A consumer brand for pool care wants a cordless pool cleaning robot, made under contract and sold through garden and DIY chains. Its buyers own small pools with flat floors and no cleaning system. They drop the robot in, let it work alone, pull it up, empty it and charge it. They use no tools and read little of the manual.

The robot must cross the floor, turn back at walls, and collect leaves and sand. The owner must be able to change its path by hand to suit the pool's shape. It lives in chlorinated or salt water and dries in the sun. Children will handle it.

It shares the brand's battery (11.1 V, 6.6 Ah, 70 x 94 x 36 mm), charger (12.6 V, 1.8 A, 5.5 x 2.5 mm plug) and float line (4 mm cord).

The maker has a moulding shop, an electronics line and final assembly. It buys from the region's metal, spring, rubber, foam, textile, tooling, packaging and finishing firms.

| Target or limit | Value |
|---|---|
| Yearly volume | 50,000 |
| Pool floor per charge | 50 m² |
| Run time | 2 h |
| Rated electric power | 50 W |
| Filtered flow | 10 m³/h |
| Sand retained | 0.15 mm and coarser |
| Debris held | 2 litres |
| Size, length x width x height | 460 x 380 x 280 mm |
| Mass, dry | 5.5 kg |
| Sealing of electrics | IP68, 2 m deep |
| Water temperature | 5 to 45 °C |
| Lift by hand, full of water | 140 N, up and outward at 45° |
| Pull on the float line | 70 N |
| Hand torque on any turned setting, at its stop | 4 N m |
| Moving blades | out of reach of IEC 61032 probe 19 |
| Works cost, without battery and charger | 65 euros |

## Design

**One stream of water for cleaning and for travel**

The flow and the run time pull against each other. The pack holds 11.1 x 6.6 = 73 Wh, so two hours allow 36 W on average, although the drive may be rated at 50 W. Whatever moves the robot has to share that.

Driven wheels are the obvious layout. They need another motor, gears and wet shaft seals, and they need grip. Nearly everything floods, and I expect only 4 to 5 N of weight in the water. Rubber tyres at a friction of 0.6 would then pull at most 3 N. The filter pump throws out water anyway. At 9 m³/h through a free mouth of about 1,550 mm² it leaves at 1.6 m/s, and 2.5 kg/s x 1.6 m/s gives 4 N. So the jet pushes the robot and all four wheels run free.

To come back, the jet must point the other way. One pump with a diverter saves a motor but adds a moving valve in the main stream. Reversing the propeller would blow dirt off the filter. I take two pumps, back to back on one axis 122 mm above the ground, and run one at a time. Each is a brushed 12 V motor of the 775 frame. Brushless motors would last longer, but two of them with their controllers don't suit the 65 euro aim.

The motor gives 0.1 N m at 3,300 rpm, or 35 W at the shaft. It drives a three-bladed propeller, 59.6 mm across with 25 mm pitch, directly. Without slip that moves 25 mm x 55 rev/s x 2,670 mm² = 13 m³/h; I estimate 8.9 m³/h and 36 W with a clean filter. The motor's own ball bearings carry the propeller, which overhangs the motor's face by 57 mm to its middle. There is no reducer and no outboard bearing.

**Steering with a slippery tyre**

Each nozzle turns by hand to notches at 0, 20 and 40°. The jet opens a flap in the mouth, which deflects it upward by 29°, so a turned nozzle also pushes the trailing axle sideways. That works only if the tyres slide, so they are hard HDPE and not rubber. At 20° I estimate the side push at 0.17 of the axle's load, against some 0.15 of grip. The 40° notch gives 0.35 and is the safe one.

**Knowing the wall**

A pump's current hardly changes when the robot stops, and a timer would have to know the pool's length. I use the water itself. Each end has a hinged panel, and the flow holds the leading one in by 8° while the robot travels. At a wall the flow stops, a light spring pushes the panel out, and the other pump starts. At 16 m/min I estimate 8 N mm of drag about the hinge, against 3.5 to 5.5 N mm from the spring. Drag goes with speed squared, so below about 13 m/min the panel would come out early.

A rod carries the movement 8.6 mm inward to a magnet, which a Hall sensor reads through the sealed wall. The rod passes through the pump's suction room. At 0.04 bar, its 4 x 8.8 mm section would be pulled in with 0.14 N, or 8.5 N mm at the hinge, as much as the drag itself. So it slides in a blind sleeve that opens only to the pool.

**One dry box in a flooded body**

Motors, battery and boards share a PC-ABS case under a single lid. Separate housings would need cables through the water. The lid's 3 mm O-ring lies in a 2.3 mm groove, a squeeze of 23%, under ten screws. Each motor sits on a die-cast aluminium mount, which is wet outside and takes the heat away, and holds two lip seals on a ground 7 mm track. The knob's stem is the only other moving shaft through the wall.

The pack sits on ledges under a cradle, with a foam pad between, and the main board is screwed on top. Motor leads are 1 mm². All leads stay inside the case, and no two plugs on one edge of the board are alike. The knob works a rotary switch that cuts the main MOSFET. The stop inside so small a switch is unlikely to take a hand's 4 N m, so two ribs on the upper housing stand in notches of the knob's skirt and end its turn. The knob uses only the switch's second to fourth positions, which keeps the switch's own stops at least 30° away. Two stainless electrodes sense immersion, so the pumps stay off in air.

**Dirt, and getting it out**

Water enters through two 140 x 20 mm floor inlets with silicone flaps, which hold the dirt in when the pump stops. The tray below the filter holds about 2.5 litres. The filter is a flat polyester cloth with 0.1 mm openings in a frame of twelve windows, 0.036 m² in all, so water crosses it at 0.07 m/s. A bag would hold more but is nastier to empty. Two drain valves let water out on lifting, each under a screen of the same cloth. The brushes reach 0.5 mm below the tyres, with bristles so soft that the robot still stands on its wheels.

The body splits at the filter. A spring tongue in each side cover hooks under a ledge of the lower housing, and about 15 N at the hem should free it. After a run the top half comes off and stands on its hems to charge, with the socket underneath.

**Pieces at 50,000 a year**

That volume pays for moulds with slides, so housings, covers and wheels are injection moulded. The skin is ASA: it stands sun and pool water, and can be solvent-cemented. PP is cheaper, but the axle hubs, rod sleeves and drain screens are cemented in. Housing walls are 2.5 mm, and most inside corners between walls have a radius of half that.

The wheels run on 8 mm stainless through axles, lubricated by the water. If the full robot is set down on one axle, each wheel takes about 70 N. With 22 mm of lever to the 7 mm clip groove that is 46 MPa.

For the lift, each handle stands on two posts, with toes 12.5 mm further out. Prying puts about 200 N on each screw, or 2.9 MPa over the 6.2 mm of full thread behind its tip. The lower half, with the robot's 9.5 litres of water resting on it, hangs on the two catches with roughly 110 N.

**Assembly and service**

Electrodes, socket, sensors and pumps go into the case first, then battery, board and lid, so the dry unit can be leak-tested alone, with a plug in place of the knob's stem. It hangs from the upper housing by four screws. Ducts, propellers, nozzles and sleeves follow from the ends, then covers, top panel and handles. The lower half gets its valves, brushes, hubs and wheels. The filter drops in and the top snaps on. A blade lifts a hub cap to reach the wheel screw. The battery comes out only after the unit is removed and its lid opened.

**Check against the brief**

- Volume: not shown. Moulds and bought standard parts suit 50,000 a year; cavities and cycle times are to be worked out, and the line's rate is to be tested.
- Floor: to be tested. At an estimated 16 m/min, a 140 mm inlet sweeps about 270 m² in 2 h, but the path is partly random.
- Turning at walls: to be tested. Dirt in the filter slows the robot; its speed with a full tray has to be worked out, and below 13 m/min the spring must be lighter.
- Path: the 40° notch turns it on the estimate; for 20° the wet tyres' grip must be measured.
- Pool water: not shown. The painted aluminium mounts touch stainless screws in salt water, and chlorine attacks the POM outlet flap and knob gland; coating and material must be settled.
- Run time: probably just missed, to be tested. 73 Wh / 36 W = 2.0 h, with no reserve; at the full 50 W it would be under 1.5 h. The charging path's diode keeps the pack below 12.6 V and cells fade, so I expect less. A MOSFET must replace the diode, and the buyer must say whether 2 h is for a new pack.
- Power: met; the motor is rated 50 W and only one runs.
- Flow: missed on the estimate, 8.9 against 10 m³/h. It would be 9.1 with a coarse inner screen of 1,990 mm² open area. The close one has 1,850 mm² and takes 1.3 mbar more of the pump's 40, or 3%, and so nearly 2% of the flow. More pitch would cost run time: through the same passages 10 m³/h takes about 36 W x (10/8.9)³ = 51 W, which is just over the rated 50 W and leaves 1.4 h. The buyer must say whether 8.9 m³/h will do.
- Sand: to be tested. The 0.1 mm cloth holds it, but gaps of 0.15 mm between the halves, 0.25 mm round the neck and 0.5 mm round the light pipe let some unfiltered water past. The last two are wider than the sand but must stay open for trapped air, which wet cloth would hold in. They draw from the pool some 210 mm above the floor, not from the tray; how much sand comes along is to be tested. If it is too much, the air needs another outlet and both gaps must close.
- Debris: met, about 2.5 litres.
- Size: met, 416 x 340 x 254 mm at rest; an open outlet flap makes it 445 mm long.
- Mass: not shown. The estimated 5.0 kg is only 9% below 5.5 kg, so the pieces' masses have to be added up.
- IP68 and 5 to 45 °C: to be tested, with the shaft seals and the pack's temperature as the points to watch; the pack's heat balance in 45 °C water is still to be calculated.
- Lift: to be tested, because the catches are in the load path. How far 55 N bends each tongue out of its 1.5 mm bite needs a sum first.
- Float line: the eye sees about 2.5 MPa; the top panel and its screws are to be tested.
- Hand torque: 4 N m puts about 100 N on the nozzle's stop; to be tested. The knob's two ribs share it 19 mm from the axis, so each takes 4 N m / (2 x 19 mm) = 105 N. With 3.3 mm of lever that is some 16 MPa at the rib's root; to be tested too.
- Blades: to be tested. The probe is 5.6 mm thick, and the nozzle's guard has slots of about 5 mm. The inner screen, which a finger can reach when the halves are apart, has two rings of 1.8 mm between radii of 12.5 and 31 mm: (18.5 - 2 x 1.8) / 3 = 5.0 mm. With a single ring its openings would be up to 8.7 mm and leave only the immersion sensing, which is too little for a child's finger. Eight bars keep the rings from spreading.
- Cost: not costed, so the 65 euros stay open until the parts list is priced. Brushed motors, free wheels, one dry box and a wall sensor made of a panel and a magnet serve it.
- Interfaces: the pack (in 70.6 x 94.8 mm), the charger's plug (in a 5.5 x 2.5 mm socket) and the 4 mm cord (in a 4.4 mm hole) all fit.

design.py (build123d, millimetres) builds the pieces and their assembly, and ends with product, the parts list, where each made piece names the folder of its shop programs. Its other words: bodies: what moves as one, the first standing still; joins: how the copies of a body hold; joints: a tree, each at 0 in the pose drawn; holds_by: the pair that keeps a setting, or hand, or load; stops: copies that meet at the end of a range; loops: pins that close a linkage; followers: pushed along until they touch; rolls: how it runs on the floor; springs: their two ends; cables: drawn only; order: each copy with the way it comes from, and how far; show: about six seconds of the product at work; along: threaded on before the wire is fixed; limbs: a latch, tab or flap that bends as part of its piece; yearly: how many are made in a year; spec: the ratings, loads, sizes and flows of such a product; drives: what moves each axis. Part 1 of 3:

FILE: design.py
"""Cordless jet-driven pool floor cleaner. X lies along the axles, Y is the travel, Z is up."""
import functools
import math

from build123d import *


WALL = 2.5  # of the housings
DRAFT = 1
SLIGHT = 0.6  # draft in bores, on ribs and on seats
SHUT_OFF = 3  # draft of a face beside which the mould's halves shut on each other
FILLET, ROOT = WALL / 2, 0.75  # inside corners: between two walls, and at the foot of a rib, lip or boss
SUB, CUT_TO = Mode.SUBTRACT, Mode.INTERSECT

# Screws for plastics: diameter, pilot hole, clearance hole, boss
LARGE, LARGE_PILOT, LARGE_CLEAR, LARGE_BOSS = 3.5, 2.7, 4, 7.4
SMALL, SMALL_PILOT, SMALL_CLEAR, SMALL_BOSS = 2.9, 2.3, 3.4, 6.4
SCREW_L = 13

# Axles and wheels; sizes along the axle run from the wheel's inner face
AXLE_Y, AXLE_Z, AXLE_D = 146, 62, 8
WHEEL_X, WHEEL_W, WHEEL_BORE = 133, 37, 8.3
RIM_R, RIM_LIP_R, RIM_LIP = 54.5, 56, 1.5
TYRE_R, TYRE_EDGE_R = 62, 60.5
RIM_BEAD, RIM_BEAD_Z, TYRE_PLAY = 0.55, WHEEL_W - 3, 0.05  # the hard tyre snaps over a bead on the rim
TYRE_ROOM = 0.3  # past the bead, so that every tyre clicks in although both lengths scatter
TYRE_STEP = RIM_BEAD_Z - TYRE_ROOM
TREAD_GROOVES, TREAD_W, TREAD_DEPTH, TREAD_LONG, TREAD_SHORT = 60, 3.2, 0.9, 13, 9
WINDOWS, WINDOW_PHASE, WINDOW_R, WINDOW_WALL, SPOKE_W = 5, 38, 51.3, 2.2, 11.6
WINDOW_NOSE, WINDOW_CORNER = 11, 7
DISH, SPOKE_SINK = 5, 2
CAP_D, CAP_T, WELL_R, WELL_FLOOR, WELL_SKIRT = 22, 1.5, 9, 26.5, 22
CAP_LEG_W, CAP_LEG_T, CAP_BARB, PRY_W, PRY_DEPTH = 5, 1.5, 0.5, 5, 1  # a blade in the notch under its edge lifts the cap
CLIP_D, CLIP_T, CLIP_GROOVE, THRUST_T = 7, 0.9, 0.96, 1.6  # DIN 6799 clip and nylon washer
AXLE_PLAY = 0.6  # behind each clip, for the scatter of the housing's width
AXLE_END = WHEEL_X + WELL_FLOOR + 0.3
AXLE_TAP, AXLE_DRILL, WASHER_T = 11, 14, 1.6  # M4
HUB_X, HUB_R, HUB_SPIGOT = 130, 56, 12
HUB_BOSS = HUB_X - AXLE_PLAY

# Lower housing
TUBE_R, TUBE_X, TUBE_BORE = 50, 120, 47.8
FLOOR_Z = AXLE_Z - TUBE_R
TRAY_Y = AXLE_Y - TUBE_R
JET_Z, SCOOP_R = 122, 42
SEAT_GAP, LAP_H, LAP_T, LAP_PLAY = 0.15, 5, 2, 0.4  # the upper housing shuts on the cross tubes, round a lip
SEAT_Z, LIP_X, LIP_Y, LIP_Z = 76, 122, 90, 88  # seat of the filter and the lip round it
INLET_Y, INLET_L, INLET_W, INLET_Z, INLET_BARS, INLET_OPEN = 50, 140, 20, 36, 5, 60
CLAMP_Y, CLAMP_PITCH, CLAMP_W = INLET_Y + 17, 62, 9
CLAMP_FOOT, CLAMP_GAP = 5.6, 0.85  # the retainer's feet pass through the flap and stand on the bosses
INLET_FLAP_L, INLET_FLAP_W, INLET_FLAP_T, INLET_FLAP_AT = INLET_L + 10, 37.5, 1, 12.75  # at: from its screws to its middle
DRAIN_X, DRAIN_Y, DRAIN_D, DRAIN_STEM = 94.5, 50, 32, 4
SCREEN_R, SCREEN_H, SCREEN_WALL, SCREEN_MESH = 20, 6.5, 2, 38  # a screen over each drain stands clear of the settled sand
BRUSH_X, BRUSH_L, BRUSH_W, BRUSH_BACK, BRUSH_R, BRUSH_CORNER, BRUSH_SWEEP = 56, 96, 6, 8, 1.1, 1.5, 0.5  # the floor bends the bristles back by the sweep
TUFTS, TUFT_PITCH, TUFT_D, BRISTLE_D = 19, 5, 2.5, 0.1  # so soft that the sunken robot stands on its wheels
CATCH_Z, CATCH_X, CATCH_W, CATCH_BITE, CATCH_PLAY, CATCH_OPEN = 52, 141, 40, 1.5, 0.4, 5  # the tongue lies against its ledge; the play is upward
CATCH_RAMP, LEDGE_T, LEDGE_CHAMFER = 18, 3, 1.2  # the barb's ramp runs down to the hem and meets a chamfer on the ledge
FILTER_RIB, FILTER_CELL = 14.5, ((TUBE_X - 7) / 2, (TRAY_Y - 7) * 2 / 3)  # with a clogged mesh the tall ribs bear on the drive case
FILTER_H, MESH_W, MESH_L, MESH_T = 5, 2 * TUBE_X - 11, 2 * TRAY_Y - 6, 0.3
FILTER_SKIRT, FILTER_PLAY = 7, 0.45  # the skirt plugs the tray; upside down it holds the top off its catches

# Skin of the side covers: Bezier poles (x, y, z), from the middle to the end
FLANK = [[(145, 0, 137), (146, 46, 135), (149, 88, 125)],
         [(113, 0, 159), (114, 70, 155), (118, 127, 144)],
         [(91, 0, 181), (92, 78, 171), (98, 137, 148)],
         [(87, 0, 206), (84, 80, 199), (75, 133, 193)],
         [(74, 0, 235), (73, 90, 221), (73, 112, 208)]]
ROOF = [(60, 0, 239), (60, 70, 232), (61, 114, 215)]
END = [ROOF[-1], (62, 149, 203), (85, 160, 171), (87, 170, 134), (94, 166, 90)]
UNDER = [(230, 0, -10), (200, 150, 0), END[-1]]
BAND_CROWN = 0.1  # how far the band round the flank bulges
BELLY = [(107, 171), (123.5, 150), (130, 136), (136.5, 120), (142, 94), (143.5, 72), (143, 30)]  # (x, z) of the lower face
SEAM_X = 58
SEAM = [(SEAM_X, 245), (SEAM_X, 214), (61, 203), (65.5, 191), (72, 175), (77, 158), (81, 140), (84.5, 121)]  # (x, z)
HEM = [(126, 116), (126, 76), (139, 49), (139, 43), (151, 42)]  # (x, z) of the edge below the seam
ARCH_X, ARCH_R, ARCH_SLOPE, ARCH_TOE_Y, ARCH_TOE_Z = 128, 77, 0.72, 29, 70
SLOTS, SLOT_W, SLOT_L, SLOT_ARC, SLOT_Z, SLOT_STEP = 9, 1.2, 8.5, 440, 157.7, 1.44  # to each side; the step in degrees
TONGUE_Y, TONGUE_Z = 31, 74
TONGUE_T = 1.7  # thinned from inside, so that about 15 N at the hem frees it
GAP = 0.4  # between the white pieces

# Handles, swing flaps and their rods
HANDLE_Y, HANDLE_LIP_Z, HANDLE_EDGE_Z = 98, 206, 200
HANDLE_SCREW, HANDLE_PAD, WEB_T = (44, 114), 4, 2  # the deck is that thick under each post
PIVOT_Y, PIVOT_Z, KNUCKLE_R, KNUCKLE_X, PIVOT_D, PIVOT_L = 139, 194.5, 5, 57.5, 3, 14
PIVOT_BORE, PIVOT_REACH = 3.6, 48  # clears the spring pin, which is up to 3.35 where it is free
FLAP_Z, FLAP_NOTCH_Z, FLAP_SWING = 125, 188.7, 8
FLAP_ARCH_R, FLAP_ARCH_Z, FLAP_RIM, FLAP_RIM_T = 46, 129.5, 5.5, 1.6
ROD_X, ROD_Z, PEEP_W, PEEP_H = 61.5, 134, 5, 9
BAR_Y, BAR_D = 155.5, 3  # the flap's bar that the rod's hook takes
ROD_T, ROD_H, ROD_TIP, ROD_WING = 4, 8.8, 56, 149
ROD_PAD, ROD_PAD_H, HOOK_JAW, HOOK_LIP = 133, 10.6, 1.5, 0.7  # the rod slides on its head and on this pad
ROD_TRAVEL = (BAR_Y - PIVOT_Y) * (1 - math.cos(math.radians(FLAP_SWING))) + (PIVOT_Z - ROD_Z) * math.sin(math.radians(FLAP_SWING))
MAGNET_D, MAGNET_T, MAGNET_Y = 6, 3, 60.5
# Each rod runs in a blind sleeve that is open to the pool only, so the pump's suction doesn't reach it
SLEEVE_FLOOR, SLEEVE_BORE, SLEEVE_WALL, SLEEVE_DRAFT, SLEEVE_FLANGE, GUIDE_R = 45, 10.1, 1.3, 0.55, 1.5, 9
SLEEVE_MOUTH = ROD_WING - ROD_TRAVEL
RETURN_WIRE, RETURN_OD, RETURN_COILS, RETURN_FREE = 0.25, 4.2, 34, 30.5  # 3.5 to 5.5 N mm about the hinge, against 8 of drag at 16 m/min
RETURN_Z, RETURN_SEAT, RETURN_POST = 165, 150, 3.2

# Upper housing, under the white skin
HOOD_Z = SEAT_Z + FILTER_H
SKIRT = [(121.6, HOOD_Z), (121, 130), (66, 179)]  # (x, z)
SKIRT_Y = 97
HOOD_X, HOOD_Y, DECK_Z = 72.5, 127, 184
TURRET_X, TURRET_Y, TURRET_Z = 61, 70, 214
EAR_X, EAR_Y, EAR_W, EAR_T = 131, 42, 10, 3
UNIT_SCREW = (52, 99)
DUCT_SCREW, DUCT_BOSS = (45, 25), 9
PORT_R = 36
VENT_GAP = 0.25  # round the neck and the light pipe: trapped air leaves here

# Top panel and switch
PANEL_Y, PANEL_Z, PANEL_EDGE_Z = 72, 230, 226
PANEL_SEAM_W, PANEL_SEAM_DEPTH = 0.8, 0.3
PANEL_SCREW, PANEL_SEAT_Z, TAB_Z, TAB_T = (52, 62), 223, 218.5, 2.5
GRIP_WELL = [(74.5, 222), (77, 204), (82, 191), (92, 187), (106, 187)]  # (y, z) of the finger recess
EYE_Y, EYE_Z, EYE_D, EYE_HOLE, EYE_T = 61, 232.5, 12, 4.5, 4
RING_R, RING_Z, RING_LUG_R, RING_LUG_D, RING_LUG_AT = 34, 227.2, 39.5, 10, -90
COLLAR_R, COLLAR_Z, COLLAR_HOLE, COLLAR_FOOT, COLLAR_FLUTES = 24, 243, 16.5, 2, 30
GRIP_L, GRIP_W, GRIP_Z, KNOB_TURN = 21, 13, 254, 60
SWITCH_Z, SWITCH_PANEL, NECK_Z, NECK_R, GLAND_R = 219, 2, 236.5, 16.8, 12.3
STEM_D, STEM_CORD, STEM_SEAT = 10, 1.5, 5.5  # two O-rings on this slim stem take about 0.05 N m
STOP_T, STOP_R, STOP_LOW = 4, 17.6, 216.5  # two ribs on the upper housing, in notches of the knob's skirt, take a hand's 4 N m
SWITCH_LUGS = [(0, 5), (5.4, 9.3)]  # the two of its lugs that are wired
LIGHT_X, LIGHT_Y, LIGHT_D = -27, 13, 4  # the status light ends flush in the pale ring

# Drive unit
CASE_X, CASE_Y, CASE_R, CASE_WALL = 48, 76, 16, 3  # the room inside, at the rim
CASE_Z, RIM_Z, FLANGE_W, FLANGE_T, LID_T = 92, 168, 16.5, 4.4, 4
GROOVE_AT, GROOVE_W, GROOVE_H, GROOVE_R, LID_CORD = 5, 4, 2.3, 0.6, 3
LID_SCREWS = [(x * 59.5, y) for x in (-1, 1) for y in (-45, 0, 45)] + [(x * 36, y * 87.5) for x in (-1, 1) for y in (-1, 1)]
WAIST_X, WAIST_Y, LEDGE_Z = 25, 36, 147
DOME_Y, DOME_Z = 61, 210
CRADLE_SCREW, CRADLE_FOOT_Z = (41.5, 22), 158
PACK_W, PACK_L, PACK_H = 70, 94, 36
PAD_W, PAD_L, PAD_T, PAD_FITTED = 56, 70, 3, 2
CRADLE_Z, CRADLE_T = LEDGE_Z + PACK_H + PAD_FITTED, 2.2
CRADLE_PARTING = CRADLE_Z - 1.5  # below its rounded edge
BOARD_W, BOARD_L, BOARD_T, BOARD_Z, BOARD_SCREW = 86, 80, 1.6, 190, (39, 35)
PLUGS = {"battery": (27, -1, 13.1), "leak": (15, -1, 6.3), "front motor": (4, -1, 13.4), "electrodes": (-11, -1, 6.3), "front sensor": (-24, -1, 6.3),  # x, end of the board, pins behind the edge
         "switch": (26, 1, 9.3), "rear motor": (4, 1, 13.4), "charger": (-11, 1, 9.3), "rear sensor": (-24, 1, 6.3)}
SENSOR_W, SENSOR_H, SENSOR_X, SENSOR_Y, SENSOR_Z = 16, 24, 44.2, 50, 130
SENSOR_PADS, PLUG_Z = 8, BOARD_Z + 4.5
LEAK_W, LEAK_L, LEAK_PADS, BAY = 12, 22, 7, (33, -57)  # the leak probe lies in one bay of the floor, the desiccant in the opposite one
ELECTRODE_X, ELECTRODE_L, ELECTRODE_HEAD, ELECTRODE_CORD = 17, 16, 10, 1
SOCKET_D, SOCKET_L, SOCKET_FLANGE, SOCKET_CORD, PORT_CAP_D = 12, 10, 19, 1.5, 17
M4_CLEAR, M4_NUT, PANEL_NUT, TAG_T = 4.3, 3.2, 2, 0.4
PORT_CAP_ROOM = 0.8  # between its rim and the socket's nut, so that the cap tightens on its gasket
PORT_CAP_RIM = SOCKET_L - CASE_WALL - PANEL_NUT - PORT_CAP_ROOM
SEALED = 0.77  # depth of an O-ring's recess, as a share of its cord: head or flange then bears on the case

# Along the jet's axis, from the middle of the robot
MOTOR_AT, MOTOR_D, MOTOR_L, MOTOR_PILOT, MOTOR_BOSS = 88, 42, 66, 17.5, 4.5  # the 775 frame
MOTOR_SHAFT, MOTOR_SHAFT_L, MOTOR_FLAT, MOTOR_PITCH, MOTOR_TAB = 5, 20, 0.5, 29, 14
POD_BORE, POD_R, POD_SCREW, POD_LUG, POD_CORD, MOUNT_T, NOSE_R = 23.5, 27.3, 24, 4.75, 2, 4, 10.5
COUPLING_AT, COUPLING_D, COUPLING_END, SET_SCREW_AT = 94, 11, 112, 101
SEAL_AT, SEAL_OD, SEAL_W, NOSE_END, NOSE_MOUTH = 119, 16, 7, 135, 5.5  # two seals with grease between them, in a bore of 16 H8 (DIN 3760)
SHAFT_D, SHAFT_FLAT, SHAFT_LEAD, SHAFT_END = 5.5, 0.7, 0.3, 160
TRACK_D, TRACK_AT, TRACK_CONE = 7, COUPLING_END + 2, 2.8  # the seals' track; its 15 degree lead-in lifts their lips over the flat (DIN 3760)
PROP_AT, PROP_L, PROP_R, PROP_HUB, PROP_PITCH = 138, 14, 29.8, 6.2, 25  # right-handed
BLADES, BLADE_SWEEP, BLADE_T = 3, 96, 1.8
DUCT_BORE, DUCT_R, DUCT_END, DUCT_FLANGE = 31, 34, 159, SCOOP_R - SEAT_GAP
BELL_AT = HOOD_Y + DUCT_BOSS + 2
BELL = [(BELL_AT, 44, 6), (149, 43.5, 6), (160, 39.8, 0)]  # station, radius, rise of the centre
BELL_FOOT = -12
NOZZLE_AT, NOZZLE_R, NOZZLE_KNEE, MOUTH_AT, MOUTH_R, MOUTH_TILT = 145, 37.3, 160, 188.5, 33.5, 11
GUARD_RIBS, GUARD_PITCH, GUARD_T, GUARD_DEPTH = 6, 6.4, 1.6, 7.5  # slots of 5 keep a small child's finger (IEC 61032 probe 19) from the propeller
NOZZLE_TURN, LOBE_R, LOBE_T, LOBE_HALF, DETENT_R, DETENT_LUG = 40, 44, 3, 28, 40.5, 5.2
PLUNGER_D, PLUNGER_L, PLUNGER_PRESS, BALL_D, BALL_OUT = 5, 6, 0.09, 4, 1
LID_HALF, LID_R, LID_EDGE, LID_RIDGE, LID_NOTCH = 23, 32, 1.8, 3.6, 11  # outlet flap
LID_OPEN, LID_HEEL = 50, 4  # the heel meets the mouth, and the open flap turns the jet by 29 degrees
HINGE_V, HINGE_N, HINGE_R, HINGE_D, HINGE_L = -25, 2.8, 2.6, 2, 32
HEEL_N = HINGE_N + (LID_HEEL * math.sin(math.radians(LID_OPEN)) - HINGE_N) / math.cos(math.radians(LID_OPEN))
HINGE_BORE = 2.5  # clears the spring pin, which is up to 2.25 where it is free
COIL_WIRE, COIL_R, COIL_TURNS, COIL_PITCH, COIL_LEGS = 0.4, 1.5, 8, 0.5, (11, 5)


def lean(height, draft=DRAFT):
    return abs(height) * math.tan(math.radians(draft))


def corners(x, y):
    return [(a * x, b * y) for a in (-1, 1) for b in (-1, 1)]


def polar(r, angle):
    return r * math.cos(math.radians(angle)), r * math.sin(math.radians(angle))


def outline(points, plane=Plane.XY):
    return Wire.make_polygon([plane.from_local_coords(p) for p in points])


def turned(points):
    """A solid of revolution about Z from its half section, as (r, z)."""
    return Solid.revolve(Face(outline(points, Plane.XZ)), 360, Axis.Z)


def peg(d, z0, z1, draft=SLIGHT):
    """A drafted pin, boss or hole: d across at z0, narrower toward z1."""
    return turned([(0, z0), (d / 2, z0), (d / 2 - lean(z1 - z0, draft), z1), (0, z1)])


def pilot(d, z0, z1):
    """The drafted hole for a thread-forming screw that enters at z0: d across at half its depth."""
    return peg(d + lean(z1 - z0, 0.55), z0, z1, 0.55)


def oblong(x, y, r, z):
    wire = outline([(-x, -y), (x, -y), (x, y), (-x, y)], Plane.XY.offset(z))
    return wire.fillet_2d(r, wire.vertices()) if r else wire


def block(x, y, z0, z1, r=0, draft=DRAFT):
    """A drafted block that reaches x and y to each side at z0, narrower toward z1."""
    less = lean(z1 - z0, draft)
    return Solid.make_loft([oblong(x, y, r, z0), oblong(x - less, y - less, r and max(r - less, 0.2), z1)], ruled=True)


def prism(points, plane, z0, z1):
    """A polygon in that plane, drawn from z0 to z1 along its normal."""
    return Solid.extrude(Face(outline(points, plane.offset(z0))), plane.z_dir * (z1 - z0))


def bar(x, y, z0, z1, draft=SLIGHT):
    """A bar along Y that reaches x and y to each side at z0, thinner toward z1."""
    top = x - lean(z1 - z0, draft)
    return prism([(-x, z0), (x, z0), (top, z1), (-top, z1)], Plane.XZ, -y, y)


def drafted(sketch, z0, z1, draft=DRAFT):
    """A sketch drawn from z0 to z1, narrower toward z1."""
    face = sketch.face().moved(Pos(0, 0, z0))
    near = face.outer_wire()
    far = near.offset_2d(-lean(z1 - z0, draft), kind=Kind.INTERSECTION).moved(Pos(0, 0, z1 - z0))
    return Solid.make_loft([near, far], ruled=True)


def creases(shape, where=lambda middle: True, inside=True):
    """The edges at which two faces meet in a sharp inside, or outside, corner; where picks among them by their middles."""
    sides = {}
    for face in shape.faces():
        for edge in face.edges():
            if edge.length > 0.01 and where(edge @ 0.5):
                sides.setdefault(edge, []).append((face.normal_at(edge @ 0.5), edge % 0.5))
    turns = {edge: pair[0][0].cross(pair[1][0]).dot(pair[0][1]) for edge, pair in sides.items() if len(pair) == 2}
    return [edge for edge, turn in turns.items() if (-turn if inside else turn) > 0.2]


def level(*heights, within=0.02):
    return lambda middle: any(abs(middle.Z - z) < within for z in heights)


def blended(body, depth, wall, where):
    """A shell's body, that far under its outer face, with its corners rounded: by half the wall inside, and by one wall more outside."""
    body = body.fillet(0.5 * wall + depth, creases(body, where))
    return body.fillet(1.5 * wall - depth, creases(body, where, inside=False))


JET = Plane((0, 0, JET_Z), (1, 0, 0), (0, -1, 0))  # x across, y up, z outward along the front jet
ENDS = [Rot(0, 0, 0), Rot(0, 0, 180)]  # the rear half is the front half, turned
MOUTH = Plane((0, 0, MOUTH_AT), (1, 0, 0), (0, -math.sin(math.radians(MOUTH_TILT)), math.cos(math.radians(MOUTH_TILT))))


# ---------------------------------------------------------------- the white skin

def both_ways(half):
    return [(x, -y, z) for x, y, z in half[:0:-1]] + list(half)


def cover_nets():
    """Pole nets of a side cover: the hollow flank, the crowned band round it, and the rim that turns inward."""
    flank = [both_ways(row) for row in FLANK]
    flip = lambda row: [(x, -y, z) for x, y, z in row]
    side = [row[-1] for row in flank[::-1]]
    nets = [flank]
    for crease, edge in ((flank[-1], both_ways(ROOF)), (side, END), (flip(side), flip(END)), (flank[0], both_ways(UNDER))):
        middle = [tuple(e + (c - e) * (0.5 + k * BAND_CROWN) for c, e, k in zip(a, b, (1, -1, -1))) for a, b in zip(crease, edge)]
        back = [(SEAM_X - 12, y * (1 + (x - SEAM_X + 12) / 2500), z + (z - 140) * (x - SEAM_X + 12) / 1500) for x, y, z in edge]
        nets += [[crease, middle, edge], [edge, back]]
    return nets


def sunk(nets, depth):
    """The same nets with every pole moved inward, square to the faces that meet in it."""
    normals = {}
    for net in nets:
        pole = lambda i, j: Vector(net[min(max(i, 0), len(net) - 1)][min(max(j, 0), 4)])
        found = {(i, j): (pole(i + 1, j) - pole(i - 1, j)).cross(pole(i, j + 1) - pole(i, j - 1)).normalized() for i in range(len(net)) for j in range(5)}
        way = math.copysign(1, found[1, 2].dot(Vector(20, 0, 140) - pole(1, 2)))
        for (i, j), normal in found.items():
            normals.setdefault(net[i][j], []).append(normal * way)
    moved = {}
    for point, among in normals.items():
        step = Vector()
        for _ in range(8):
            step += sum((n * (depth - step.dot(n)) for n in among), Vector()) / len(among)
        moved[point] = Vector(point) + (step if point[0] > SEAM_X else Vector(0, step.Y, step.Z))
    return [[[moved[p] for p in row] for row in net] for net in nets]


def inset(points, depth):
    """A run of plane points moved to its left."""
    ways = [(Vector(b) - Vector(a)).normalized() for a, b in zip(points, points[1:])]
    lefts = [Vector(-w.Y, w.X) for w in [ways[0], *ways, ways[-1]]]
    return [tuple(Vector(p) + (a + b) * (depth / (1 + a.dot(b))))[:2] for p, a, b in zip(points, lefts, lefts[1:])]


def wheel_arch(depth, side):
    """What the cover leaves free round a cross tube: a cone that turns inward at its toe."""
    wires = []
    axle, toe = Vector(AXLE_Y, AXLE_Z), Vector(ARCH_TOE_Y, ARCH_TOE_Z)
    for x in (ARCH_X - 32, ARCH_X + 22):
        r = ARCH_R + ARCH_SLOPE * (x - ARCH_X) + depth * math.hypot(1, ARCH_SLOPE)
        small = (toe - axle).length - r
        meet, top, low = axle + (toe - axle).normalized() * r, axle + Vector(r, 0), toe + Vector(polar(small, -85))
        at = lambda p: Vector(x, side * p.X, p.Y)
        wires.append(Wire([Edge.make_three_point_arc(at(top), at(axle + Vector(0, r)), at(meet)),
                           Edge.make_three_point_arc(at(meet), at(toe + Vector(polar(small, -45))), at(low)),
                           *outline([at(low), at(Vector(low.X, -20)), at(Vector(top.X, -20)), at(top)]).edges()[:3]]))
    return Solid.make_loft(wires, ruled=True)


@functools.cache
def cover_body(depth):
    """The side cover as a solid, that far under its outer face."""
    nets = sunk(cover_nets(), depth)
    faces = [Face.make_bezier_surface(net) for net in nets]
    faces.append(Face(Wire([Edge.make_bezier(*net[1]) for net in nets[2::2]])))
    belly = [Vector(x, -200, z) for x, z in inset(BELLY, -depth)]
    beyond = [belly[-1], belly[-1] - Vector(0, 0, 80), Vector(300, -200, -50), Vector(300, -200, belly[0].Z), belly[0]]
    outside = Face(Wire([Edge.make_spline(belly), *Wire.make_polygon(beyond, close=False).edges()]))
    return Solid(Shell(faces)).fix().cut(Solid.extrude(outside, (0, 400, 0)), wheel_arch(depth, 1), wheel_arch(depth, -1))


def inboard(shift=0.0):
    """All that lies inboard of the right cover's edge, and below it."""
    seam = [Vector(x + shift, -250, z) for x, z in SEAM]
    hem = [Vector(x + shift, -250, z + shift) for x, z in HEM]
    rest = [seam[-1], *hem, Vector(300, -250, 30), Vector(300, -250, -60), Vector(0, -250, -60), Vector(0, -250, 300), Vector(seam[0].X, -250, 300), seam[1]]
    curve = Edge.make_spline(seam[1:], tangents=[(0.1, 0, -1), (0.16, 0, -1)])
    return Solid.extrude(Face(Wire([curve, *Wire.make_polygon(rest, close=False).edges()])), (0, 500, 0))


def cover_slots():
    """The vents, fanned along an arc above the crease, and the two slits that free the catch."""
    vents = [Pos(0, 0, SLOT_Z - SLOT_ARC) * Rot(side * k * SLOT_STEP, 0, 0) * Pos(0, 0, SLOT_ARC) * Plane.YZ.location * block(SLOT_W / 2 + 0.1, SLOT_L / 2, 131, 101, draft=0.3)
             for side in (-1, 1) for k in range(1, SLOTS + 1)]
    slits = [Pos(0, side * TONGUE_Y, TONGUE_Z - 20) * Plane.YZ.location * block(SLOT_W / 2, 20, CATCH_X + 8, CATCH_X - 2, draft=0.3) for side in (-1, 1)]
    return vents + slits


def cover_pins(reach=0):
    """Screw holes of the cover, all upright: through its tabs, and in its lower bosses, which are cored out next to the wall."""
    top = [Pos(PANEL_SCREW[0], y * PANEL_SCREW[1]) * peg(SMALL_CLEAR + 0.4, TAB_Z + 5 + reach, TAB_Z - 1, 0) for y in (-1, 1)]
    foot = HOOD_Z + EAR_T
    low = [Pos(EAR_X, y * EAR_Y) * pilot(LARGE_PILOT, foot - 1, foot + 11.5) for y in (-1, 1)]
    low += [Pos(EAR_X + 5, y * EAR_Y) * block(2, 1.5, foot - 1, foot + 11, r=1) for y in (-1, 1)]
    if reach:
        low = [pin + Solid.extrude(pin.faces().sort_by(Axis.Z)[0], (0, 0, -reach)) for pin in low]
    return top, low


@functools.cache
def make_side_cover():
    foot = HOOD_Z + EAR_T
    with BuildPart() as cover:
        add(cover_body(0))
        add(cover_body(WALL), mode=SUB)
        add(inboard(), mode=SUB)
        arches = creases(cover.part, lambda middle: abs(middle.Y) > TONGUE_Y and middle.X > ARCH_X - 20)
        fillet([edge for edge in arches if edge.length > 3 * WALL or edge.center().Z > JET_Z], FILLET)  # inside the wheel arches
        for side in (-1, 1):  # tabs under the top panel's screws and bosses on the upper housing's ears
            tab = Pos(0, side * PANEL_SCREW[1], TAB_Z + TAB_T / 2) * Plane.YZ.location * block(6.5, TAB_T / 2 + lean(70 - PANEL_SCREW[0], 0.5), 74, PANEL_SCREW[0] - 5, draft=0.5)
            boss = Pos(0, side * EAR_Y, foot + 6.5) * Plane.YZ.location * block(3.2, 6.58, CATCH_X + 6, EAR_X - 3.5, r=0.5, draft=0.5)
            add([*(tab & cover_body(WALL / 2)).solids(), *(boss & cover_body(WALL / 2)).solids()])
        fillet(creases(cover.part, lambda middle: abs(abs(middle.Y) - EAR_Y) < 4 and foot - 1 < middle.Z < foot + 14), ROOT)
        fillet(creases(cover.part, lambda middle: abs(abs(middle.Y) - PANEL_SCREW[1]) < 5 and abs(middle.Z - TAB_Z - TAB_T) < 0.5), ROOT)
        tip, top = CATCH_X - CATCH_BITE, CATCH_Z + lean(CATCH_X - TUBE_X, SLIGHT) - CATCH_PLAY
        ramp = lambda z: (tip + lean(top - 1.2 - z, CATCH_RAMP), z)
        with BuildSketch(Plane.XZ):  # barb of the catch
            Polygon((tip + 3, top + 0.04), (tip, top), ramp(top - 1.2), ramp(top - 7), (tip + 3, top - 7), align=None)
        extrude(amount=CATCH_W / 2 - 2, both=True)
        thin, low = CATCH_X + WALL - TONGUE_T, CATCH_Z + LEDGE_T
        reliefs = [[ramp(top - 3), ramp(top - 12), (tip, top - 12), (tip, top - 3)], [(tip, low - 2), (thin, low + 2), (thin, TONGUE_Z - 1), (tip, TONGUE_Z + 4)]]
        add([prism(relief, Plane.XZ, -TONGUE_Y, TONGUE_Y) for relief in reliefs], mode=SUB)  # lead-in of the hem, and the tongue's thin part
        add([*cover_slots(), *sum(cover_pins(), [])], mode=SUB)
    return cover.part


def band(depth):
    """The body between the side covers at the front, that far under its outer face."""
    roof = inset([(y, z) for _, y, z in both_ways(ROOF)], -depth)
    end = inset([(y, z) for _, y, z in END], -depth)
    end[0] = roof[-1]
    at = lambda points: [Vector(-110, -y, z) for y, z in points]
    rest = Wire.make_polygon(at([end[-1], (roof[0][0], end[-1][1]), roof[0]]), close=False)
    return Solid.extrude(Face(Wire([Edge.make_bezier(*at(roof)), Edge.make_bezier(*at(end)), *rest.edges()])), (220, 0, 0))


@functools.cache
def between(gap):
    """The room between the two seams, less a gap at each."""
    right = inboard(-gap)
    return right.fuse(right.mirror(Plane.YZ)).clean()


def pivot_pin(d, x0, x1):
    return Pos(0, -PIVOT_Y, PIVOT_Z) * Plane.YZ.location * peg(d, x0, x1, 0)


@functools.cache
def knuckle_gap():
    """The room between a handle's knuckles, which widens downward from the handle's edge."""
    half = [(KNUCKLE_X, 220), (KNUCKLE_X, HANDLE_EDGE_Z), (KNUCKLE_X + lean(4 * KNUCKLE_R, SHUT_OFF), HANDLE_EDGE_Z - 4 * KNUCKLE_R)]
    return prism(half + [(-x, z) for x, z in half[::-1]], Plane.XZ, 125, 180)


def make_handle():
    side_view = lambda points: prism([(-y, z) for y, z in points], Plane.YZ, -90, 90)
    x, y = HANDLE_SCREW
    posts = [Pos(side * x, -y) for side in (-1, 1)]
    with BuildPart() as handle:
        add(band(0))
        add(side_view([(HANDLE_Y + 0.6, 240), (HANDLE_Y - 0.2, HANDLE_LIP_Z), (120, HANDLE_LIP_Z), (130, HANDLE_EDGE_Z), (160, HANDLE_EDGE_Z), (160, 240)]), mode=CUT_TO)
        add(between(GAP), mode=CUT_TO)
        hollow = (band(WALL) & Pos(0, -HANDLE_Y - WALL - 30) * block(SEAM_X - GAP - WALL + 0.3, 30, 195, 230)).solid()
        add(hollow.fillet(FILLET, creases(hollow, lambda middle: middle.Z > 196, inside=False)), mode=SUB)
        # Posts on the deck, each with a web from the grip's lip to a toe over the end wall
        add([post * peg(LARGE_BOSS + 0.4, 220, DECK_Z) & band(WALL / 2) for post in posts])
        fillet(creases(handle.part, lambda middle: abs(middle.X) < x + LARGE_BOSS), FILLET)
        web = side_view([(HANDLE_Y + 1.7, 225), (HANDLE_Y + 1.7, HANDLE_LIP_Z + 2.5), (y - 2, HANDLE_EDGE_Z), (y - 2, DECK_Z), (HOOD_Y - 0.5, DECK_Z), (HOOD_Y + 1, 225)])
        add([post * block(WEB_T / 2 + 0.05, 20, 225, DECK_Z, draft=0.5) & web & band(WALL / 2) for post in posts])
        fillet(creases(handle.part, lambda middle: 0.5 < abs(abs(middle.X) - x) < WEB_T), WEB_T / 2)
        add([post * peg(LARGE_PILOT + 0.1, DECK_Z, DECK_Z + 27, 0.55) for post in posts], mode=SUB)
        for side in (-1, 1):  # knuckles of the swing flap's hinge
            with BuildSketch(Plane.YZ.offset(side * (KNUCKLE_X - 1))):
                with Locations((-PIVOT_Y, PIVOT_Z)):
                    Circle(KNUCKLE_R)
                Polygon(*[(-PIVOT_Y + y, PIVOT_Z + z) for y, z in ((4.9, 0.5), (6, 7), (2, 9), (-4.5, 2))], align=None)
            add((extrude(amount=side * 11, mode=Mode.PRIVATE) & between(GAP)) - knuckle_gap())
        add(pivot_pin(PIVOT_D, -80, 80), mode=SUB)
    return handle.part


def flap_arch(grow=0):
    with BuildSketch() as arch:
        with Locations((0, FLAP_ARCH_Z - JET_Z)):
            Circle(FLAP_ARCH_R + grow)
    return JET.location * drafted(arch.sketch, 175, 140, 4)


def flap_peep(grow=0):
    return Pos(-ROD_X, 0, ROD_Z - JET_Z) * JET.location * block(PEEP_W / 2 + grow, PEEP_H / 2 + grow, 170, BAR_Y - 8, draft=SLIGHT)


@functools.cache
def make_swing_flap():
    top, inner = HANDLE_EDGE_Z - 1, KNUCKLE_X - 1
    with BuildPart() as flap:
        add(band(0))
        add(band(WALL), mode=SUB)
        add((flap_arch(FLAP_RIM_T) & band(WALL / 2)) - band(FLAP_RIM))  # the arch's edge turns inward
        add(between(2.5 * GAP), mode=CUT_TO)
        shape = [(90, FLAP_Z), (90, FLAP_NOTCH_Z), (inner, FLAP_NOTCH_Z), (inner, top)]
        add(prism(shape + [(-x, z) for x, z in shape[::-1]], Plane.XZ, 125, 180), mode=CUT_TO)
        add(flap_arch(), mode=SUB)
        for side in (-1, 1):  # hinge lugs, each with a finger that rests on the deck
            lug = [(PIVOT_Y + 4, PIVOT_Z + 3.6), (PIVOT_Y - 3.6, PIVOT_Z + 3.4), (PIVOT_Y - 5, PIVOT_Z - 5), (HOOD_Y - 6, DECK_Z + 3.5), (HOOD_Y - 6, DECK_Z + 0.03), (PIVOT_Y + 12, DECK_Z - 0.25)]
            wires = [outline([(side * (inner - 2.4 + way * (2 + lean(y - HOOD_Y + 6, SLIGHT))), -y, z) for y, z in lug]) for way in (-1, 1)]
            add(Solid.make_loft(wires, ruled=True) & band(WALL / 2))
        add([pivot_pin(PIVOT_BORE, side * PIVOT_REACH, side * 80) for side in (-1, 1)], mode=SUB)
        cheeks = Pos(-ROD_X, 0, ROD_Z - JET_Z) * JET.location * block(PEEP_W / 2 + 1.8, 3, 170, BAR_Y - 2.5)
        add(cheeks & band(WALL / 2))
        for turn in (0, 90):  # crossed ribs seat the return spring
            seat = JET.location * Pos(-ROD_X, RETURN_Z - JET_Z) * Rot(0, 0, turn)
            add(seat * block(RETURN_OD / 2 + 1, 0.8, RETURN_SEAT + 12, RETURN_SEAT, draft=SLIGHT) & band(WALL / 2))
        post = turned([(0, RETURN_SEAT - 3), (0.4, RETURN_SEAT - 3), (RETURN_POST / 2, RETURN_SEAT), (RETURN_POST / 2 + 0.15, RETURN_SEAT + 12), (0, RETURN_SEAT + 12)])
        add(JET.location * Pos(-ROD_X, RETURN_Z - JET_Z) * post & band(WALL / 2))  # its cone finds the spring's bore
        add(flap_peep(), mode=SUB)
        add(Pos(-ROD_X, -BAR_Y, ROD_Z) * Plane.YZ.location * peg(BAR_D, -PEEP_W / 2 - 0.5, PEEP_W / 2 + 0.5, 0))
    return flap.part


def panel_body(depth, x):
    """All that lies under the top panel's face, with its two finger recesses."""
    well = inset([(0, PANEL_Z), (PANEL_Y, PANEL_EDGE_Z), *GRIP_WELL], -depth)[1:]
    at = lambda points, side: [Vector(-x, side * y, z) for y, z in points]
    edges = [Edge.make_three_point_arc(*at([well[0]], -1), (-x, 0, PANEL_Z - depth), *at([well[0]], 1))]
    for side in (-1, 1):
        edges += Wire.make_polygon(at(well[:3], side), close=False).edges()
        edges.append(Edge.make_bezier(*at([well[2], (well[2][0] + 1.9, well[2][1] - 14), well[3][:1] + well[4][1:], well[4]], side)))
        edges += Wire.make_polygon(at([well[4], (130, well[4][1]), (130, 170), (0, 170)], side), close=False).edges()
    return Solid.extrude(Face(Wire(edges)), (2 * x, 0, 0))


def ring_outline(grow=0):
    with BuildSketch() as shape:
        Circle(RING_R + grow)
        with PolarLocations(RING_LUG_R - 4, 3, start_angle=RING_LUG_AT):
            SlotCenterToCenter(8, RING_LUG_D + 2 * grow)
    return shape.sketch


def eye_pin(reach):
    return Pos(0, -EYE_Y, EYE_Z) * Plane.YZ.location * peg(EYE_HOLE, -EYE_T, reach, 0)


@functools.cache
def make_top_panel():
    half, reach = SEAM_X - GAP, GRIP_WELL[-1][0]
    with BuildPart() as panel:
        add(panel_body(0, 70))
        for side in (-1, 1):  # side walls of the finger recesses
            wall = [(PANEL_Y - 2, 180), (PANEL_Y - 2, PANEL_EDGE_Z - 1), (HANDLE_Y - 1.4, 218), (HANDLE_Y - 0.6, HANDLE_LIP_Z - 0.6), (reach, HANDLE_LIP_Z - 0.6), (reach + 0.4, 180)]
            add(prism([(side * y, z) for y, z in wall], Plane.YZ, -70, 70) - block(half - WALL + 0.1, 140, 232, 180, draft=SLIGHT))
        hollow = panel_body(WALL, 71)
        add(hollow.fillet(FILLET, creases(hollow, lambda middle: abs(middle.X) < 1 and middle.Z > HANDLE_LIP_Z, inside=False)), mode=SUB)
        fillet(creases(panel.part, lambda middle: abs(middle.X) < half and middle.Z < GRIP_WELL[0][1] - 1 and abs(middle.Y) < reach), FILLET)
        add(block(PANEL_SEAM_W / 2, PANEL_Y + 1, PANEL_Z + 1, PANEL_EDGE_Z - 1) - panel_body(PANEL_SEAM_DEPTH, 2), mode=SUB)  # seam along the middle
        add(block(half, reach, 232, 180, draft=SLIGHT), mode=CUT_TO)
        with Locations(*corners(*PANEL_SCREW)):
            add(peg(SMALL_BOSS + 2.6, PANEL_EDGE_Z - 0.5, TAB_Z + TAB_T))
        fillet(creases(panel.part, lambda middle: abs(middle.X) > 1 and abs(middle.Y) < PANEL_Y - 2), ROOT)
        with Locations(*corners(*PANEL_SCREW)):
            add(peg(6.2, PANEL_Z, PANEL_SEAT_Z), mode=SUB)
            add(peg(SMALL_CLEAR, PANEL_Z, TAB_Z, 0), mode=SUB)
        with BuildSketch(Plane.XY.offset(PANEL_Z + 1)):
            add(ring_outline(0.6))
        extrude(amount=-8, mode=SUB)
        foot = PANEL_EDGE_Z - 0.2  # eye for the float's cord
        with BuildSketch(Plane.YZ) as eye:
            with Locations((-EYE_Y, EYE_Z)):
                Circle(EYE_D / 2)
            Polygon((-EYE_Y - EYE_D / 2 - 1.5, foot), (-EYE_Y + EYE_D / 2 + 1.5, foot), (-EYE_Y + EYE_D / 2 - 0.2, EYE_Z + 1.2), (-EYE_Y - EYE_D / 2 + 0.2, EYE_Z + 1.2), align=None)
        add(extrude(amount=EYE_T, both=True, mode=Mode.PRIVATE) & block(EYE_T / 2, 90, foot, EYE_Z + EYE_D))
        add(eye_pin(EYE_T), mode=SUB)
    return panel.part


@functools.cache
def make_ring():
    with BuildPart() as ring:
        with BuildSketch():
            add(ring_outline())
            Circle(COLLAR_R + 0.5, mode=SUB)
            with Locations((LIGHT_X, LIGHT_Y)):
                Circle(LIGHT_D / 2 + 0.2, mode=SUB)
        extrude(amount=WALL)
        with PolarLocations(RING_LUG_R, 3, start_angle=RING_LUG_AT):
            add(peg(RING_LUG_D - 0.6, 0, -2))
            add(peg(6.2, WALL, 0.2), mode=SUB)
            add(peg(SMALL_CLEAR, WALL, -3, 0), mode=SUB)
    return ring.part


@functools.cache
def make_collar():
    high, foot = COLLAR_Z - RING_Z, -COLLAR_FOOT
    with BuildPart() as collar:
        add(turned([(COLLAR_R - 2.4, foot), (COLLAR_R + 2.5, foot), (COLLAR_R + 2.5, 0), (COLLAR_R, 0), (COLLAR_R - 0.3, high - 1), (COLLAR_R - 1.3, high),
                    (COLLAR_HOLE, high), (COLLAR_HOLE, high - WALL), (COLLAR_R - 2.7, high - WALL)]))
        with PolarLocations(COLLAR_R + 0.7, COLLAR_FLUTES):
            add(peg(3.6, high + 1, 4, 1.2), mode=SUB)
    return collar.part


@functools.cache
def make_knob():
    disc, top, socket = NECK_Z + 0.6 - SWITCH_Z, COLLAR_Z - 1 - SWITCH_Z, 21
    low, foot, head = STOP_LOW - SWITCH_Z, TURRET_Z - 1 - SWITCH_Z, RING_Z - COLLAR_FOOT + 1 - SWITCH_Z
    inner, outer, less = COLLAR_HOLE + 1.2, COLLAR_HOLE + 4.2, lean(disc - low, SLIGHT)
    with BuildPart() as knob:
        add(turned([(COLLAR_HOLE - 3, disc), (inner, disc), (inner + less, low), (outer - less, low), (outer, disc), (outer, disc + 3),
                    (COLLAR_HOLE - 0.5, disc + 3), (COLLAR_HOLE - 0.6, top), (0, top), (0, top - 2.6), (COLLAR_HOLE - 3.1, top - 2.6)]))
        ends = [Rot(0, 0, a) * block(COLLAR_R, STOP_T / 2 + 0.05, foot, head, draft=SLIGHT) for a in (0, KNOB_TURN)]  # the skirt's notches meet the housing's ribs at both ends of the turn
        rooms = [prism([polar(r, a + t) for r, t in ((10, 0), (30, 0), (30, KNOB_TURN), (10, KNOB_TURN))], Plane.XY, foot, head) for a in (0, 180)]
        add(ends + rooms, mode=SUB)
        r, shoulder = STEM_D / 2, disc - 1.6  # the stem takes the switch's 6 mm shaft with its flat, and its shoulder keeps the O-rings in
        add(turned([(0, 10.5), (r - 0.5, 10.5), (r - 0.02, 11.7), (r + 0.03, shoulder), (r + 0.95, shoulder), (r + 1.02, top - 1), (0, top - 1)]))
        add(peg(6.24, 10, socket, 0.55) - Pos(0, 4.53) * block(5, 3, socket + 1, 9, draft=0.55), mode=SUB)
        add(block(GRIP_L / 2, GRIP_W / 2, top, GRIP_Z - SWITCH_Z, r=5.5))
        with Locations((-GRIP_L / 2, 0), (GRIP_L / 2, 0)):
            add(block(2.2, 1.5, GRIP_Z - SWITCH_Z + 1, top), mode=SUB)
        with Locations((-3.6, 0), (3.6, 0)):
            add(block(2.3, 3.4, GRIP_Z - SWITCH_Z + 1, top, r=1.8), mode=SUB)
    return knob.part


@functools.cache
def make_gland():
    """Narrows the lid's neck, once the switch's nut is tight, to the knob's stem."""
    floor, bore, seat = SWITCH_Z + SWITCH_PANEL, STEM_D / 2 + 0.12, STEM_D / 2 + 0.79 * STEM_CORD
    step, foot = NECK_Z - STEM_SEAT, NECK_Z - STEM_SEAT - 1.3
    with BuildPart() as gland:
        add(turned([(GLAND_R - 1.8, floor), (GLAND_R - 0.7, floor), (GLAND_R - 0.12, floor + 1.5), (GLAND_R + 0.02, NECK_Z - 1.5), (GLAND_R + 1.3, NECK_Z - 1.5), (GLAND_R + 1.3, NECK_Z),
                    (seat + 0.5, NECK_Z), (seat + 0.03, NECK_Z - 0.7), (seat - 0.02, step), (bore, step), (bore, foot), (seat + 1.6, foot), (seat + 1.7, NECK_Z - 2), (GLAND_R - 2, NECK_Z - 2)]))
    return gland.part


# ---------------------------------------------------------------- nozzles

def bell_body(depth):
    rings = [(z - (k == 0) * depth - (k > 0) * depth * 0.4, r - depth, v) for k, (z, r, v) in enumerate(BELL)]
    return Solid.make_loft([Wire.make_circle(r, Plane((0, v, z))) for z, r, v in rings], ruled=True)


@functools.cache
def make_nozzle_collar():
    with BuildPart() as collar:
        add(bell_body(0))
        add(bell_body(WALL), mode=SUB)
        stop = NOZZLE_TURN / 2 + LOBE_HALF
        for angle, shift, back in [(a, 0, NOZZLE_AT + LOBE_T + 0.1) for a in (-24, 0, 24)] + [(-stop, 1, BELL_AT + 3), (stop, -1, BELL_AT + 3)]:
            rib = Rot(0, 0, angle) * Pos(shift * 1.5, 46) * block(1.6 if shift else 1, 8, BELL[-1][0], back, draft=SLIGHT)  # ribs hold the nozzle's lobe and end its turn
            add(rib & bell_body(WALL / 2))
        for side in (-1, 1):
            with BuildSketch(Plane.XY.offset(BELL_AT)):
                with Locations((side * (DUCT_SCREW[0] - 2), DUCT_SCREW[1])):
                    SlotCenterToCenter(4, 10)
            add(extrude(amount=2, mode=Mode.PRIVATE) - bell_body(WALL / 2))
            add(Pos(side * DUCT_SCREW[0], DUCT_SCREW[1]) * peg(LARGE_CLEAR, BELL_AT - 1, BELL_AT + 2, 0), mode=SUB)
        add(peg(2 * NOZZLE_R + 1.4, BELL_AT - 1, BELL[-1][0] + 1), mode=SUB)
        add(Pos(0, BELL_FOOT - 30) * block(60, 30, BELL_AT - 1, BELL[-1][0] + 1, draft=3.2), mode=SUB)
    return collar.part


def nozzle_body(depth):
    slope = (NOZZLE_R - 0.2 - MOUTH_R) / (MOUTH_AT - NOZZLE_KNEE)
    cone = turned([(0, NOZZLE_AT - depth), (NOZZLE_R - depth, NOZZLE_AT - depth), (NOZZLE_R - 0.2 - depth, NOZZLE_KNEE), (MOUTH_R - 10 * slope - depth, MOUTH_AT + 10), (0, MOUTH_AT + 10)])
    return cone.split(MOUTH.offset(-depth * 0.8), Keep.BOTTOM)


def mouth_opening(grow=0):
    with BuildSketch() as opening:
        Circle(LID_R - 2 + grow)
        with Locations((0, HINGE_V + 5.5 + 40 - grow)):
            Rectangle(2 * (LID_HALF - 1.2 + grow), 80, mode=CUT_TO)
    return drafted(opening.sketch, MOUTH_AT - 10, MOUTH_AT + 8)


def hinge_pin(d, x0, x1):
    return Pos(0, HINGE_V, HINGE_N) * Plane.YZ.location * peg(d, x0, x1, 0)


@functools.cache
def make_nozzle():
    with BuildPart() as nozzle:
        add(nozzle_body(0))
        middle = 90 - NOZZLE_TURN / 2  # lobe with the notches for 0, 20 and 40 degrees
        with BuildSketch(Plane.XY.offset(NOZZLE_AT)):
            Circle(LOBE_R)
            Polygon((0, 0), polar(60, middle - LOBE_HALF), polar(60, middle + LOBE_HALF), align=None, mode=CUT_TO)
        extrude(amount=LOBE_T)
        with Locations(*[polar(DETENT_R, 90 - k * NOZZLE_TURN / 2) for k in range(3)]):
            add(Pos(0, 0, NOZZLE_AT) * turned([(0, -0.1), (2.1, -0.1), (0, 1.1)]), mode=SUB)
        add(nozzle_body(NOZZLE_R - DUCT_R - 0.15), mode=SUB)
        add(mouth_opening(), mode=SUB)
        ribs = [(Pos((k - (GUARD_RIBS - 1) / 2) * GUARD_PITCH, 0), GUARD_DEPTH) for k in range(GUARD_RIBS)] + [(Pos(0, 5) * Rot(0, 0, 90), GUARD_DEPTH / 2)]
        for place, depth in ribs:  # finger guard; a cross bar keeps its ribs from spreading
            rib = place * block(GUARD_T / 2, 40, MOUTH_AT + 8, MOUTH_AT - 16, draft=SLIGHT) & nozzle_body(WALL / 2)
            add(rib.split(MOUTH.offset(-depth), Keep.TOP))
        for angle in (24, 36, 48, 132, 144, 156):  # grip flutes
            add(Rot(0, 0, angle) * Pos(MOUTH_R + 4.4, 0, MOUTH_AT) * Rot(0, -8.8, 0) * peg(10, -24, 12, 0), mode=SUB)
        for side in (-1, 1):  # hinge lugs of the outlet flap
            foot = MOUTH.from_local_coords((side * (LID_NOTCH - 2.3), HINGE_V, HINGE_N))
            add(Pos(foot.X, foot.Y) * block(2, HINGE_R + 0.1, foot.Z - HINGE_N - 1.5, foot.Z + HINGE_R - 0.3, draft=SLIGHT))
        add(MOUTH.location * hinge_pin(HINGE_D, -LID_NOTCH, LID_NOTCH), mode=SUB)
    return nozzle.part


@functools.cache
def make_outlet_flap():
    notch_top = HINGE_V + 3.8
    with BuildPart() as flap:
        with BuildSketch() as shape:
            Circle(LID_R)
            with Locations((0, HINGE_V + 40)):
                Rectangle(2 * LID_HALF, 80, mode=CUT_TO)
        extrude(amount=LID_RIDGE)
        add(prism([(-LID_HALF - 1, -1), (LID_HALF + 1, -1), (LID_HALF + 1, LID_EDGE), (0, LID_RIDGE), (-LID_HALF - 1, LID_EDGE)], Plane.XZ, -40, 40), mode=CUT_TO)
        add(prism([(-LID_NOTCH, notch_top), (LID_NOTCH, notch_top), (5, -4), (-5, -4)], Plane.XY, 0, LID_RIDGE + 0.3))
        for side in (-1, 1):  # ears
            with BuildSketch(Plane.YZ.offset(side * LID_NOTCH)):
                with Locations((HINGE_V, HINGE_N)):
                    Circle(HINGE_R)
                Polygon((HINGE_V - LID_HEEL, HEEL_N), (HINGE_V - 2, HINGE_N - 1.5), (HINGE_V + 6, 0.5), (HINGE_V + 7, 2.4), (HINGE_V + 0.9, HINGE_N + 2.4), (HINGE_V - 0.9, HINGE_N + 2.4), align=None)
            extrude(amount=side * 6)
        add(Pos(0, notch_top - 10) * block(LID_NOTCH, 10, -1, 8, draft=0), mode=SUB)
        add(Pos(COIL_TURNS * COIL_PITCH / 2, HINGE_V + 6) * block(0.7, COIL_LEGS[0] - 5, 8, HINGE_N - COIL_R - COIL_WIRE / 2), mode=SUB)  # groove for the spring's leg
        add(hinge_pin(HINGE_BORE, -LID_HALF, LID_HALF), mode=SUB)
    return flap.part


# ---------------------------------------------------------------- wheels

def wheel_window(grow):
    with BuildSketch() as window:
        half = 180 / WINDOWS
        tip = SPOKE_W / 2 / math.sin(math.radians(half))
        Circle(WINDOW_R)
        Polygon((tip, 0), *[Vector(polar(70, a)) + Vector(tip, 0) for a in (-half, half)], align=None, mode=CUT_TO)
        fillet(window.vertices().sort_by(Axis.X)[0], WINDOW_NOSE)
        fillet([v for v in window.vertices() if abs(v.Y) > 15], WINDOW_CORNER)
        if grow:
            offset(amount=grow)
    return drafted(window.sketch, WHEEL_W + 1, -1, SLIGHT)

def dish(depth):
    """All that lies behind the wheel's dished face."""
    return turned([(0, 0), (60, 0), (60, WHEEL_W - depth), (WINDOW_R + 0.3, WHEEL_W - depth), (CAP_D / 2 + 2, WHEEL_W - DISH - depth), (0, WHEEL_W - DISH - depth)])


def cap_slots():
    return [Rot(0, 0, a) * Pos(WELL_R - 1.2, 0) * block(1.2, CAP_LEG_W / 2 + 0.4, WELL_FLOOR + 1, WELL_SKIRT - 1, draft=0) & peg(2 * WELL_R - 0.2, 0, WHEEL_W, 0) for a in (0, 180)]


@functools.cache
def make_wheel():
    face, less = WHEEL_W - DISH, lean(WHEEL_W, SLIGHT)
    neck = RIM_R - less / 2
    with BuildPart() as wheel:
        add(dish(SPOKE_SINK) - dish(SPOKE_SINK + WALL))
        add(peg(2 * RIM_R - 2, 0, WHEEL_W, 0), mode=CUT_TO)
        add(turned([(RIM_R - 1.8, 0), (RIM_LIP_R, 0), (RIM_LIP_R, RIM_LIP), (RIM_R + less / 2, RIM_LIP), (neck, RIM_BEAD_Z), (neck + RIM_BEAD, RIM_BEAD_Z), (neck + RIM_BEAD, RIM_BEAD_Z + 0.6),
                    (neck, WHEEL_W), (RIM_R - 2.4, WHEEL_W), (RIM_R - 2.5, WHEEL_W - SPOKE_SINK - 1), (RIM_R - 1.8 - less, WHEEL_W - SPOKE_SINK - WALL)]))
        with PolarLocations(0, WINDOWS):
            add(wheel_window(WINDOW_WALL) & dish(0))
        with PolarLocations(0, WINDOWS):
            add(wheel_window(0), mode=SUB)
        add(turned([(0, 0), (6.4, 0), (6.7, WELL_FLOOR - WALL), (WELL_R - 0.1, WELL_FLOOR - WALL), (WELL_R - 0.1, WELL_SKIRT), (WELL_R + 1.9, WELL_SKIRT),
                    (WELL_R + 2, face - SPOKE_SINK - 1), (WELL_R + 1.9, face), (0, face)]))
        add(peg(2 * WELL_R, face, WELL_FLOOR), mode=SUB)
        add(turned([(0, 0), (WHEEL_BORE / 2 + 0.5, 0), (WHEEL_BORE / 2, 0.5), (WHEEL_BORE / 2 + lean(WELL_FLOOR, 0.5), WELL_FLOOR), (0, WELL_FLOOR)]), mode=SUB)
        add([*cap_slots(), Pos(-WELL_R - 1, 0) * block(2, PRY_W / 2, face + 1, face - PRY_DEPTH)], mode=SUB)
    return wheel.part


@functools.cache
def make_tyre():
    less, middle, bore = lean(WHEEL_W, SLIGHT) / 2, (RIM_LIP + WHEEL_W) / 2, RIM_R + TYRE_PLAY
    half = (WHEEL_W - RIM_LIP) / 2
    slope = math.degrees(math.atan2(TYRE_R - TYRE_EDGE_R, half - 4.4))
    grooves = []
    for k, lengths in enumerate(((TREAD_LONG, TREAD_SHORT), (TREAD_SHORT, TREAD_LONG))):  # long and short grooves in turn, from both edges
        for turn, length in zip((0, 180), lengths):
            with BuildSketch(Plane.YZ) as groove:
                root, mouth = TREAD_W / 2 - lean(length) / 2, TREAD_W / 2 + lean(length)
                Polygon((-root, -length), (root, -length), (mouth, length / 2), (-mouth, length / 2), align=None)
                fillet(groove.vertices().group_by(Axis.Y)[0], root - 0.1)
            edge = Rot(0, 0, k * 360 / TREAD_GROOVES) * Pos(0, 0, middle) * Rot(turn, 0, 0) * Pos(TYRE_EDGE_R - TREAD_DEPTH, 0, half - 1.4)
            grooves.append(edge * Rot(0, -slope, 0) * Solid.extrude(groove.sketch.face(), (3, 0, 0)))
    with BuildPart() as tyre:
        section = [(bore + less, RIM_LIP), (TYRE_EDGE_R - 1.4, RIM_LIP), (TYRE_EDGE_R, RIM_LIP + 1.4), (TYRE_R - 0.05, middle - 3), (TYRE_R, middle), (TYRE_R - 0.05, middle + 3),
                   (TYRE_EDGE_R, WHEEL_W - 1.4), (TYRE_EDGE_R - 1.4, WHEEL_W), (bore - less + RIM_BEAD + 0.05, WHEEL_W), (bore - less + RIM_BEAD, TYRE_STEP), (bore - less, TYRE_STEP)]
        add(turned(section), rotation=(0, 0, 180 / TREAD_GROOVES))
        with PolarLocations(0, TREAD_GROOVES // 2):
            add(grooves, mode=SUB)
        with PolarLocations(bore, TREAD_GROOVES // 2):  # pockets in the bore keep the walls even
            add(block(3.3, 4.3, 0, TYRE_STEP - 1.25, r=1.5), mode=SUB)
    return tyre.part


@functools.cache
def make_hub_cap():
    long = WHEEL_W - DISH - WELL_SKIRT + 0.15
    with BuildPart() as cap:
        r = WELL_R - 0.25
        tip = r + 0.15 + CAP_BARB
        add(turned([(r - CAP_LEG_T, 0), (r, 0), (r, 0.25 - long), (tip, -long - 0.2), (tip, -long - 0.6), (r - 0.3, -long - 2.8), (r - CAP_LEG_T + 0.15, -long - 2.8)]))
        add(block(CAP_D, CAP_LEG_W / 2, 1, -long - 3, draft=SLIGHT), mode=CUT_TO)
        add(turned([(0, 0), (CAP_D / 2, 0), (CAP_D / 2, CAP_T - 0.7), (CAP_D / 2 - 1.5, CAP_T), (0, CAP_T + 0.4)]))
    return cap.part


@functools.cache
def make_axle_hub():
    flare, spigot = HUB_X - TUBE_X, TUBE_BORE - 0.15
    with BuildPart() as hub:
        add(turned([(0, 0), (spigot - 2.2, 0), (spigot - 2.05, -HUB_SPIGOT), (spigot - 0.8, -HUB_SPIGOT), (spigot - 0.13, -HUB_SPIGOT + 1), (spigot, 0), (TUBE_R, 0), (HUB_R - 0.1, flare - 1), (HUB_R, flare + 1),
                    (HUB_R - 2.2, flare + 1), (HUB_R - 2.4, flare - 0.6), (TUBE_R - 1.4, WALL), (0, WALL)]))
        add([peg(13, WALL, HUB_BOSS - TUBE_X), peg(13, 0, -HUB_SPIGOT)])
        inner = lambda middle: middle.Z > 1 or math.hypot(middle.X, middle.Y) < spigot - 1  # the shoulder that the tube's end meets stays square
        fillet(creases(hub.part, inner), FILLET)
        with PolarLocations(0, 6):  # ribs and flooding holes
            add(Pos(26, 0) * Rot(0, 0, 90) * bar(0.9, 20.5, 0.5, 4 - HUB_SPIGOT))
        fillet(creases(hub.part, lambda middle: inner(middle) and middle.Z > 5 - HUB_SPIGOT), ROOT)
        with PolarLocations(37, 6, start_angle=30):
            add(peg(9, WALL + 1, -1), mode=SUB)
        with PolarLocations(spigot + 0.55, 2, start_angle=-117, angular_range=108):  # two keys in the tube's square corner
            add(block(1.6, 0.9, 0.5, -HUB_SPIGOT + 3, draft=SLIGHT))
        add(turned([(0, -HUB_SPIGOT), (AXLE_D / 2 + 0.7, -HUB_SPIGOT), (AXLE_D / 2 + 0.24, -HUB_SPIGOT + 0.5), (AXLE_D / 2 + 0.05, flare), (0, flare)]), mode=SUB)
    return hub.part


# ---------------------------------------------------------------- lower housing

def cross_tube(r, side, x=TUBE_X + 20):
    return Pos(0, side * AXLE_Y, AXLE_Z) * Plane.YZ.location * peg(2 * r, -x, x, 0)


def scoop(r, side):
    return ENDS[side > 0] * JET.location * peg(2 * r, 60, 220, 0)


@functools.cache
def tube_core(grow=0):
    """The hollow of the front tube's right half, which narrows toward the middle."""
    wires = []
    for x in (TUBE_X + 5, WALL / 2 - grow):
        r = TUBE_BORE + grow - lean(TUBE_X - x, 0.55) * math.copysign(1, TUBE_X - x)
        at = lambda y, z: Vector(x, -AXLE_Y + y, AXLE_Z + z)
        corner = Wire.make_polygon([at(0, -r), at(r, -r), at(r, 0)], close=False)
        wires.append(Wire([Edge.make_three_point_arc(at(r, 0), at(-r, 0), at(0, -r)), *corner.edges()]))
    core = Solid.make_loft(wires, ruled=True) - scoop(SCOOP_R + WALL - grow, -1)
    return core.fillet(FILLET, creases(core, lambda middle: middle.X < TUBE_X, inside=False))
